**Background**

Repair shops, schools and home workshops cut outside threads on rod by hand, mostly M7 to M9 and 5/16 inch. They already own the round dies and need a simple two-handed die stock to turn them. It is a cheap tool, sold through the trade, so cost weighs heavily in every choice. We make threading tools and expect to sell about 20,000 a year.

**Goals**

- Hold solid and split round dies of 25 mm diameter and 9 mm thickness, and open or close a split die slightly.
- Seat the die flat, so that the thread starts square.
- Let a user change a die with fingers and a flat screwdriver, with no loose parts to drop.
- Cut M8 in mild steel, which takes up to 10 N m, with no more than 70 N from each hand, pushing 20 mm in from the handle ends.
- Survive the full 10 N m pulled through one handle without a permanent bend.
- Stay tight when turned back and forth to break chips.

**Constraints**

- The die interface follows ISO 2568. Dies measure 24.90 to 24.98 mm across; the holder's bore is 25 D10 (25.065 to 25.149 mm). At mid-thickness each die has a 90 degree V notch, and dimples at 45 and 135 degrees each way from it.
- Rod and chips need a clear way of at least 18 mm behind the die.
- The tool, without a die, fits a case recess of 240 x 55 x 15 mm, with its clamping drawn clear of the bore.
- Mass without a die: 120 g at most.
- Use is intermittent, among cutting oil and steel chips. A tool left in a van may reach 60 °C.
- The shop has common production machines and simple jigs, but no money for machines built for one job. Assembly must need no hand fitting.

# The design

**What the hands and the die ask for**

The cutting torque is 10 N m. At 70 N a hand, each hand needs a lever of 10,000 / (2 x 70) = 71 mm. With the hands 20 mm in from the ends, the tool must be at least 183 mm long, and the case allows 240 mm. I choose 210 mm. The hands then push at 85 mm from the centre, with 10,000 / 170 = 59 N each.

The harder case is one hand giving the whole torque: 10,000 / 85 = 118 N on one handle. That load sizes the handle and its joint.

**One casting with two steel bars**

The simplest layout is a single zinc casting, handles included. With bosses 61 mm over, an 8 mm zinc bar would see about 64 MPa at every two-handed stroke, while zinc bears about 57 MPa for good. Bosses of 79 mm would bring that down to 53 MPa, still too close to the limit for a casting that may hold pores. On the shorter bosses, a straight bar of 10.5 mm would keep even a one-handed pull below 57 MPa, but at the 210 mm length two such bars weigh about 85 g and take the tool past 120 g. A shorter tool could meet the mass, but only with the hand force close to its 70 N limit. The mould would also have to span 210 mm.

A steel body would be stronger, but milling its ring and two bosses from a solid blank is too much cutting for a cheap tool.

So the body is die-cast zinc, only 79 mm over its bosses, and each handle is a separate steel bar. The hands load the zinc only briefly, and 60 °C is well below its limit of about 95 °C. The screws on a clamped die load it steadily, though, so its creep has yet to be tested.

**A pocket that seats the die**

The pocket is 25.1 mm in diameter, inside the D10 band, and leaves the die 0.12 to 0.20 mm of play. It is 8.8 mm deep, so a 9 mm die stands 0.2 mm proud of the rim. The ledge below has a 20 mm opening for rod and chips. After its chamfer, about 2 mm of flat ledge remains all round to set the die square and carry the starting thrust.

The pocket can't be used as cast. A draft of 1.5 degrees over 8.8 mm changes the diameter by 0.46 mm, against a tolerance band of 0.084 mm. It is therefore machined.

**Five screws to clamp, spread and close**

One screw could hold a solid die but couldn't close a split one. Three screws, at the notch and its two neighbours, could adjust it, but they would push it against the far wall of the pocket. Five screws use every seat in the die. The two closing screws stand opposite the two holding screws, so the die is gripped from both sides. The middle screw spreads the split and stands square to the handles.

The screws are M5 x 0.8, to ISO 2568, with 90 degree points to suit the notch and dimples. Their axes lie 4.3 mm above the ledge, while the die's middle plane lies at 4.5 mm. Each cone therefore bears on the ledge side of its dimple and wedges the die down.

The ring is 32.5 mm across, which leaves a wall of 3.7 mm at the pocket. The screws are 9 mm long under the head:

- With the point flush with the bore, the head stands 9 - 3.7 = 5.3 mm off the ring. About 1.6 mm of full thread, or two turns, is still in the wall, so the screw stays in while the die is changed.
- With the point 2 mm inside the bore, the head is still 3.3 mm off the ring. The screw squeezes the die and not the ring.

In cutting, four points at about 12 mm radius carry 10,000 / (4 x 12) = 208 N each. The points are hardened for this. The thread's lead angle is about 3 degrees, so friction should keep the setting.

**Getting the bending into the zinc**

The bar is 5/16 inch (7.94 mm) bright steel, used as drawn. With one hand pulling, the moment at the boss face is 118 x (85 - 39.5) = 5.4 N m. That gives 109 MPa in the bar.

The joint is weaker than the bar. An M6 thread starting right at the shoulder would have a 4.77 mm root there and see about 500 MPa, above the drawn steel's yield of about 440 MPa. An M8 thread has a root of about 6.5 mm, but it would leave only 0.6 mm of zinc above and below it in the 9.2 mm high boss.

So a plain spigot, 6.46 mm in diameter and 15 mm long, enters a 6.5 mm reamed socket before the M6 thread begins. The spigot sees 203 MPa under the same pull. The zinc above and below the socket is 1.35 mm thick, or 1.25 mm under the shallow ejector marks, and narrows to 0.65 mm at the countersunk mouth.

If the spigot alone carried the pull over its 14.8 mm of bearing length, the peak pressure would be 118 x (4 + 6 x 45.7 / 14.8) / (6.46 x 14.8) = 28 MPa. Zinc yields at about 230 MPa. The thread and shoulder share the load and lower that figure.

The shoulder bears on a ring 0.52 mm wide. I don't rely on its preload, because zinc creeps under steady load. Low-strength thread locker fills the play of spigot and thread and keeps the handle from unscrewing.

Users can pull harder than 118 N on a jammed die, and a stud that snaps throws the hand against the vice. With a spigot of only 6 mm, the stud's estimated limit would be about 140 N. A plain bar would yield only at 118 x 440 / 109 = 476 N, too late to spare the joint. So each handle has a smooth waist, 5 mm across, centred 8 mm outside the boss. At 118 N it sees 118 x (85 - 47.5) = 4.4 N m, or 360 MPa, and stays straight. It bends right through at 440 x 5³ / 6 = 9.2 N m, which takes a pull of 9,170 / 37.5 = 244 N. The joint still holds then:

- *Stud:* behind a spigot that bears only at its mouth, a thread held rigidly would take half the moment there, 244 x 45.7 / 2 = 5.6 N m. Its root bends through at 440 x 4.77³ / 6 = 8.0 N m.
- *Spigot:* it carries 244 x 45.5 = 11.1 N m and bends through at 440 x 6.46³ / 6 = 19.8 N m.
- *Boss:* the peak pressure in the socket is 58 MPa. Beside the ring the boss carries 244 x 69 = 16.8 N m on a section modulus of about 150 mm³, which gives 112 MPa, half of what zinc yields at.

**How each piece is made at 20,000 a year**

*Body.* The mould parts in the plane of the handle axes, and the outside drafts 1.5 degrees each way. Slides core the bosses, which avoids porous lumps. The pocket, ledge and opening are cut in one setting, and the seven threaded holes are drilled and tapped in an indexing jig. The drill points in the bosses stop 0.85 mm short of the pocket. Tumbling leaves a matt surface, and passivation protects it without filling pocket or threads.

*Handles.* These 40,000 pieces are turned at both ends from free-cutting bar, then tumbled and zinc plated. The waist is turned in the same setting as the spigot and thread; the rest of the outside diameter isn't cut. The thread has room to run out before the spigot.

*Screws.* These 100,000 pieces are cold headed from boron steel wire in two blows and slotted. Neck, knurl and thread are rolled. The point is cut on a lathe, because heading it down to its 1.2 mm flat would take over 90 % off the wire's area, more than a heading die can do. Hardening, tumbling, blackening and oiling follow.

Nothing is bought ready-made except the thread locker. The die belongs to the user.

**Putting it together**

1. Wash the body, deburr the holes where they enter the pocket, and gauge pocket and threads.
2. Oil the five screws and run them in from outside.
3. Wet each handle's spigot and thread with locker, and screw it in until the shoulder seats.
4. After curing, clamp a master die and see that it lies flat on the ledge.

**Check against the brief**

- *Die fit:* met; 25.1 mm bore, with screws at all five seats.
- *Opening and closing a split die:* to be tested with real dies.
- *Die seated flat:* to be tested with the master die.
- *Die change with fingers and screwdriver, no loose parts:* met for fingers and screwdriver, missed for loose parts. The heads are knurled and slotted, and two turns of thread still hold each screw when its point is flush. There is no outward stop, so a screw turned further can come out. A stop behind the point would need the wall that those two turns take up, so I ask the buyer before release: are two turns in reserve enough, or is a captive screw worth a thicker, heavier ring and a dearer screw?
- *Hand force:* met, 59 N.
- *Full torque through one handle:* to be tested. Waist and spigot stay at 360 and 203 MPa. The M6 root carries at most 118 x 45.7 / 2 = 2.7 N m, or 253 MPa, also below yield.
- *Staying tight in reversal:* to be tested; it depends on the locker at the handles and on friction alone at the die screws.
- *Clear way:* met, 20 mm.
- *Case:* met; 210 mm long, 11 mm thick and under 46 mm wide with all points flush.
- *Mass:* met, 108 g: about 56.5 g of handles, 41.5 g of body and 10 g of screws.
- *60 °C:* to be tested. The alloy's limit is about 95 °C, but zinc creep may slacken the screws on a die left clamped in the heat.
- *Cutting oil and chips:* not shown; samples must be used among both, to see that the locker holds and the screws still turn by hand.
- *Low cost:* not costed.
- *Shop and assembly:* met; the holes are drilled in a jig, the points are cut on a lathe, and nothing is fitted by hand.

I accept these weak spots:

- The handle's thread is 6 mm long, but its end chamfer leaves 5.3 mm in full turns. The spigot takes the rest of the boss's depth.
- The M6 root has a finite fatigue life, estimated at no less than a million two-handed strokes at full torque.
- A one-handed pull may bed the shoulder's edge slightly into the zinc.
- In some dies' offset dimples the closing screws may engage only about 2.8 mm of full thread.

One weak spot I don't accept: hard screw tightening together with full torque can yield the zinc locally at the screw holes. The screws should be tightened lightly, but nothing makes a user do so. The screw torque that the holes bear at full cutting torque must be worked out; if a screwdriver can exceed it, the ring needs a thicker wall.

Another point must be proved before release: that an overloaded handle bends at its waist before the stud snaps or the boss cracks. The sums say so, but they leave out the sharp corner between boss and ring and any pores in the casting. A harder bar also strengthens waist, spigot and stud alike, but not the zinc. Samples with handles from the hardest bar supplied, overloaded in cast bodies, must show it.

design.py (build123d, millimetres) builds the pieces and their assembly, and ends with product, the parts list, where each made piece names the folder of its shop programs. Its other words: bodies: what moves as one, the first standing still; joints: a tree, each at 0 in the pose drawn; stops: copies that meet at the end of a range; order: each copy with the way it comes from, and how far; show: about six seconds of the product at work; comes_out: pulls right out; yearly: how many are made in a year; spec: the ratings, loads, sizes and flows of such a product.

FILE: design.py
"""Hand die stock for 25 x 9 round dies: a die-cast zinc body, two screwed-in handles and five cone-point screws."""
import math

from build123d import *


# Ring
ring_d = 32.5
ring_h = 11
ring_edge_r = 0.4
axis_z = ring_h / 2  # handle axis and parting plane
draft = 1.5  # degrees
drill_point = 118  # degrees

# Die pocket, to ISO 2568 for 25 x 9 dies
pocket_d = 25.1  # 25 D10
pocket_depth = 8.8
opening_d = 20
pocket_chamfer = 0.2
ledge_chamfer = 0.5
seat_z = ring_h - pocket_depth
screw_z = seat_z + 4.3  # 0.2 under the die's dimples, so that the points wedge it onto the ledge
screw_angles = [90 + a for a in (0, -45, 45, 135, -135)]  # the spreading screw, two closing and two holding screws

# Bosses
boss_angles = (0, 180)
boss_x = 39.5
boss_root_x, boss_root_w = 14, 11.6
boss_end_w = 9.5
boss_h = 9.2
boss_edge_r = 3
nose_r = 6.5  # rounds the end down to the face that the handle seats on
nose_face_d = 8.2
nose_blend_r = 1
blend_r = 0.4
ejector_x, ejector_d, ejector_depth = 23, 4, 0.1  # the round mark of an ejector pin on each boss

# Handles
overall = 210
handle_d = 5 / 16 * IN
handle_l = overall / 2 - boss_x
waist_d, waist_r, waist_z = 5, 12, 8  # an overloaded handle bends here, outside the boss, and spares the joint

# Handle joint: a spigot takes the bending ahead of a coarse thread, and thread locker fills the play of both
socket_d = 6.5  # reamed, clear of the tap
spigot_d = socket_d - 0.04
spigot_l = 15  # enters the socket before the thread bites
spigot_lead = 0.4  # a cone down to the stud
shoulder_r = 0.2
socket_sink_d = socket_d + 2 * shoulder_r  # clears the shoulder's radius
socket_depth = spigot_l + 0.6  # with room for the thread's run-out
stud_d, stud_pitch = 6, 1  # M6, without a relief groove
stud_core_d = stud_d - stud_pitch  # its tap drill
stud_l = socket_depth + stud_d  # from the shoulder; its hole ends just short of the pocket
stud_chamfer = 0.7
stud_tap_depth = stud_l + 1.5 * stud_pitch
stud_drill_depth = stud_tap_depth + 1.5 * stud_pitch

# Die screws
screw_d, screw_pitch = 5, 0.8  # M5, to ISO 2568; the ring's wall gives it four turns
screw_l = 9
screw_sink_d = 5.3
point_flat_d = 1.2
point_l = (screw_d - point_flat_d) / 2  # a 90 degree cone, as the die's notch and dimples
neck_d = 4  # clears the crests of the ring's thread, so that the head can seat
neck_r = 0.2
head_d = 6.8
head_h = 3.8
head_crown = 0.7
head_edge_r = 0.6
knurl_teeth, knurl_depth = 24, 0.25
slot_w, slot_depth = 1.2, 1.5
slot_angles = (90, 60, 120, 80, 10)
head_gaps = (0.9, 0.9, 0.9, 0.3, 0.3)  # between each head and the ring, with the screws run in

ON_BASE = (Align.CENTER, Align.CENTER, Align.MIN)


def lean(height):
    """How far a drafted wall leans over this height."""
    return height * math.tan(math.radians(draft))


def radial(angle, radius, z):
    """A place at this radius whose z axis points away from the ring's axis."""
    return Rot(0, 0, angle) * Pos(radius, 0, z) * Rot(0, 90, 0)


def make_body_form():
    """The outside of the casting: the upper half of ring and bosses, mirrored in the parting plane."""
    parting = Plane.XY.offset(axis_z)
    with BuildPart() as boss:
        for x, width in ((boss_root_x, boss_root_w), (boss_x, boss_end_w)):
            with BuildSketch(Plane.YZ.offset(x)) as section:
                with Locations((0, axis_z)):
                    Trapezoid(width, boss_h / 2, 90 - draft, align=(Align.CENTER, Align.MIN))
                fillet(section.vertices().group_by(Axis.Y)[-1], boss_edge_r)
        loft(ruled=True)
        with BuildSketch(parting):  # the rounded nose
            centre = boss_x - math.sqrt(nose_r**2 - (nose_face_d / 2) ** 2)
            with Locations((centre / 2, 0)):
                SlotCenterToCenter(centre, 2 * nose_r)
            split(bisect_by=Plane.XZ)
        revolve(axis=Axis(parting.origin, (1, 0, 0)), mode=Mode.INTERSECT)
        crease = boss.faces().filter_by(GeomType.SPHERE).edges().filter_by_position(Axis.X, 0, boss_x - 0.1)
        fillet(crease.filter_by_position(Axis.Z, axis_z + 0.1, ring_h), nose_blend_r)
    with BuildPart() as form:
        with Locations(parting):
            Cone(ring_d / 2, ring_d / 2 - lean(axis_z), axis_z, align=ON_BASE)
        fillet(form.edges().sort_by(Axis.Z)[-1], ring_edge_r)
        with Locations(*[Rot(0, 0, a) for a in boss_angles]):
            add(boss.part)
        fillet([e for e in form.edges(Select.NEW) if e.center().Z > axis_z + 0.1], blend_r)
        mirror(about=parting)
        with Locations((0, 0, axis_z + boss_h / 2)), PolarLocations(ejector_x, len(boss_angles)):
            Hole(ejector_d / 2, ejector_depth)
    return form.part


def drilled(d, depth):
    """A blind hole from z = 0 downward, with the drill's point."""
    point = d / 2 / math.tan(math.radians(drill_point / 2))
    with BuildPart() as hole:
        with BuildSketch(Plane.XZ):
            Polygon((0, 0), (0, -depth - point), (d / 2, -depth), (d / 2, 0), align=None)
        revolve(axis=Axis.Z)
    return hole.part


def make_body():
    form = make_body_form()
    socket, stud_hole = drilled(socket_d, socket_depth), drilled(stud_core_d, stud_drill_depth)
    with BuildPart() as body:
        add(form)
        with Locations((0, 0, ring_h)):
            CounterSinkHole(pocket_d / 2, pocket_d / 2 + pocket_chamfer, pocket_depth, 90)
        with Locations((0, 0, seat_z)):
            CounterSinkHole(opening_d / 2, opening_d / 2 + ledge_chamfer, seat_z, 90)
        with Locations(*[radial(a, ring_d / 2, screw_z) for a in screw_angles]):
            CounterSinkHole(screw_d / 2, screw_sink_d / 2, (ring_d - opening_d) / 2, 90)
        with Locations(*[radial(a, boss_x, axis_z) for a in boss_angles]):
            add([socket, stud_hole], mode=Mode.SUBTRACT)
            Hole(stud_d / 2, stud_tap_depth)
            CounterSinkHole(socket_d / 2, socket_sink_d / 2, socket_depth, 90)
    return body.part


def make_handle():
    """Along z, with the shoulder at z = 0 and the stud below it."""
    with BuildPart() as handle:
        with BuildSketch(Plane.XZ) as section:
            Polygon((0, handle_l), (0, -stud_l), (stud_d / 2, -stud_l), (stud_d / 2, -spigot_l - spigot_lead), (spigot_d / 2, -spigot_l),
                    (spigot_d / 2, 0), (handle_d / 2, 0), (handle_d / 2, handle_l), align=None)
            corner = lambda d, z: section.vertices().sort_by_distance((d / 2, z, 0))[0]
            chamfer(corner(stud_d, -stud_l), stud_chamfer)
            fillet(corner(spigot_d, 0), shoulder_r)
            fillet(corner(handle_d, handle_l), handle_d / 2)
            with Locations((waist_d / 2 + waist_r, waist_z)):
                Circle(waist_r, mode=Mode.SUBTRACT)
        revolve(axis=Axis.Z)
    return handle.part


def make_screw_section():
    """Half the screw, with the head's underside at y = 0 and the point below it."""
    with BuildSketch() as section:
        with BuildLine():
            Polyline((0, head_h), (0, -screw_l), (point_flat_d / 2, -screw_l), (screw_d / 2, point_l - screw_l), (screw_d / 2, -screw_pitch),
                     (neck_d / 2, -screw_pitch), (neck_d / 2, 0), (head_d / 2, 0), (head_d / 2, head_h - head_crown))
            TangentArc((0, head_h), (head_d / 2, head_h - head_crown), tangent=(1, 0))
        make_face()
        fillet(section.vertices().group_by(Axis.X)[-1], head_edge_r)
        fillet(section.vertices().sort_by_distance((neck_d / 2, 0, 0))[0], neck_r)
    return section.sketch


def make_screw():
    section = make_screw_section()
    with BuildPart() as screw:
        with BuildSketch(Plane.XZ):
            add(section)
        revolve(axis=Axis.Z)
        with BuildSketch():  # straight knurl of 90 degree grooves
            with PolarLocations(head_d / 2, knurl_teeth):
                RegularPolygon(knurl_depth, 4)
        extrude(amount=head_h, mode=Mode.SUBTRACT)
        with Locations((0, 0, head_h - slot_depth)):
            Box(2 * head_d, slot_w, head_h, align=ON_BASE, mode=Mode.SUBTRACT)
    return screw.part


if __name__ == "__main__":
    body, handle, screw = make_body(), make_handle(), make_screw()
    assembly = Compound(children=[
        Location() * body,  # Body-1
        *[radial(a, boss_x, axis_z) * handle for a in boss_angles],  # Handle
        *[radial(a, ring_d / 2 + gap, screw_z) * Rot(0, 0, turn) * screw for a, gap, turn in zip(screw_angles, head_gaps, slot_angles)],  # Die screw
    ])


def outward(angle, radius=1, z=0):
    return [radius * math.cos(math.radians(angle)), radius * math.sin(math.radians(angle)), z]


def thread(male, d, pitch, start, end):
    return {"male": male, "d": d, "pitch": pitch, "from": start, "to": end}


def turned(name, head_gap):
    """Degrees that a die screw turns until its head stands so far off the ring."""
    return round(360 * (head_gap - gaps[name]) / screw_pitch, 1)


names = ("spreading screw", "right closing screw", "left closing screw", "left holding screw", "right holding screw")
screws, gaps = dict(zip(names, screw_angles)), dict(zip(names, head_gaps))
copies = {name: f"Die screw-{n}" for n, name in enumerate(names, 1)}
handles = dict(zip(("right handle", "left handle"), boss_angles))
copies |= {name: f"Handle-{n}" for n, name in enumerate(handles, 1)}
flush = screw_l - (ring_d - pocket_d) / 2  # the head's gap when the point is flush with the bore
on_die = flush - 2  # and when the point stands in the die's notch or dimple
torque = 10  # N m, to cut M8 in mild steel
grip_x = 85
hand_force = 1000 * torque / grip_x  # either handle bears the whole torque alone; two hands give half of this each
screw_torque = 1  # N m, by screwdriver

product = {
    "name": "Die stock 25 x 9",
    "yearly": 20000,
    "pieces": {
        "Body": {"folder": "body", "material": "zinc", "finish": "#8f9696 zinc",  # casting alloy ZnAl4Cu1
                 "threads": [*(thread(False, screw_d, screw_pitch, outward(a, ring_d / 2, screw_z), outward(a, pocket_d / 2, screw_z)) for a in screw_angles),
                             *(thread(False, stud_d, stud_pitch, outward(a, boss_x - socket_depth, axis_z), outward(a, boss_x - stud_tap_depth, axis_z)) for a in boss_angles)]},
        "Handle": {"folder": "handle", "material": "free-cutting steel 11SMnPb30", "finish": "#8f9696 zinc",
                   "threads": [thread(True, stud_d, stud_pitch, [0, 0, -socket_depth], [0, 0, -stud_l])]},
        "Die screw": {"folder": "die_screw", "material": "bolt steel 23MnB4", "finish": "blackened steel",
                      "threads": [thread(True, screw_d, screw_pitch, [0, 0, -screw_pitch], [0, 0, point_l - screw_l])]},
    },
    "bodies": {"body": ["Body-1"], **{name: [copy] for name, copy in copies.items()}},
    "joints": [
        *({"name": name, "type": "screw", "on": "body", "moves": name, "at": outward(a, ring_d / 2, screw_z), "axis": outward(a),
           "pitch": screw_pitch, "range": [turned(name, 0), turned(name, screw_l)], "comes_out": True} for name, a in screws.items()),
        # The handles are set on their shoulders with low-strength thread locker: they stay put in use, and unscrew with pliers
        *({"name": name, "type": "screw", "on": "body", "moves": name, "at": outward(a, boss_x, axis_z), "axis": outward(a),
           "pitch": stud_pitch, "range": [0, 360 * stud_l / stud_pitch], "comes_out": True} for name, a in handles.items()),
    ],
    "stops": [*({"joint": name, "at": turned(name, 0), "between": [copies[name], "Body-1"]} for name in screws),
              *({"joint": name, "at": 0, "between": [copies[name], "Body-1"]} for name in handles)],
    "order": [  # screws and handles are turned in along these straight moves
        {"put": ["Body-1"]},
        *({"put": [copies[name]], "from": outward(a), "travel": screw_l + 2} for name, a in screws.items()),
        *({"put": [copies[name]], "from": outward(a), "travel": stud_l + 2} for name, a in handles.items()),  # thread and spigot wet with locker
    ],
    "show": [
        {"move": {name: turned(name, flush) for name in names}, "seconds": 2.4},  # the pocket is cleared for a die
        {"move": {name: turned(name, on_die) for name in names[:1]}, "seconds": 1.2},  # to the depth of its notch
        {"move": {name: turned(name, on_die) for name in names[1:]}, "seconds": 1.2},  # to the depth of its dimples
        {"move": {name: 0 for name in names}, "seconds": 1.2},
    ],
    "spec": {
        "size": [overall, None, ring_h],
        "grams": 108,
        "loads": [*({"on": copies[name], "newtons": hand_force, "way": outward(a - 90), "at": outward(a, grip_x, axis_z)} for name, a in handles.items()),
                  *({"joint": name, "newton_metres": screw_torque} for name in screws)],
    },
}
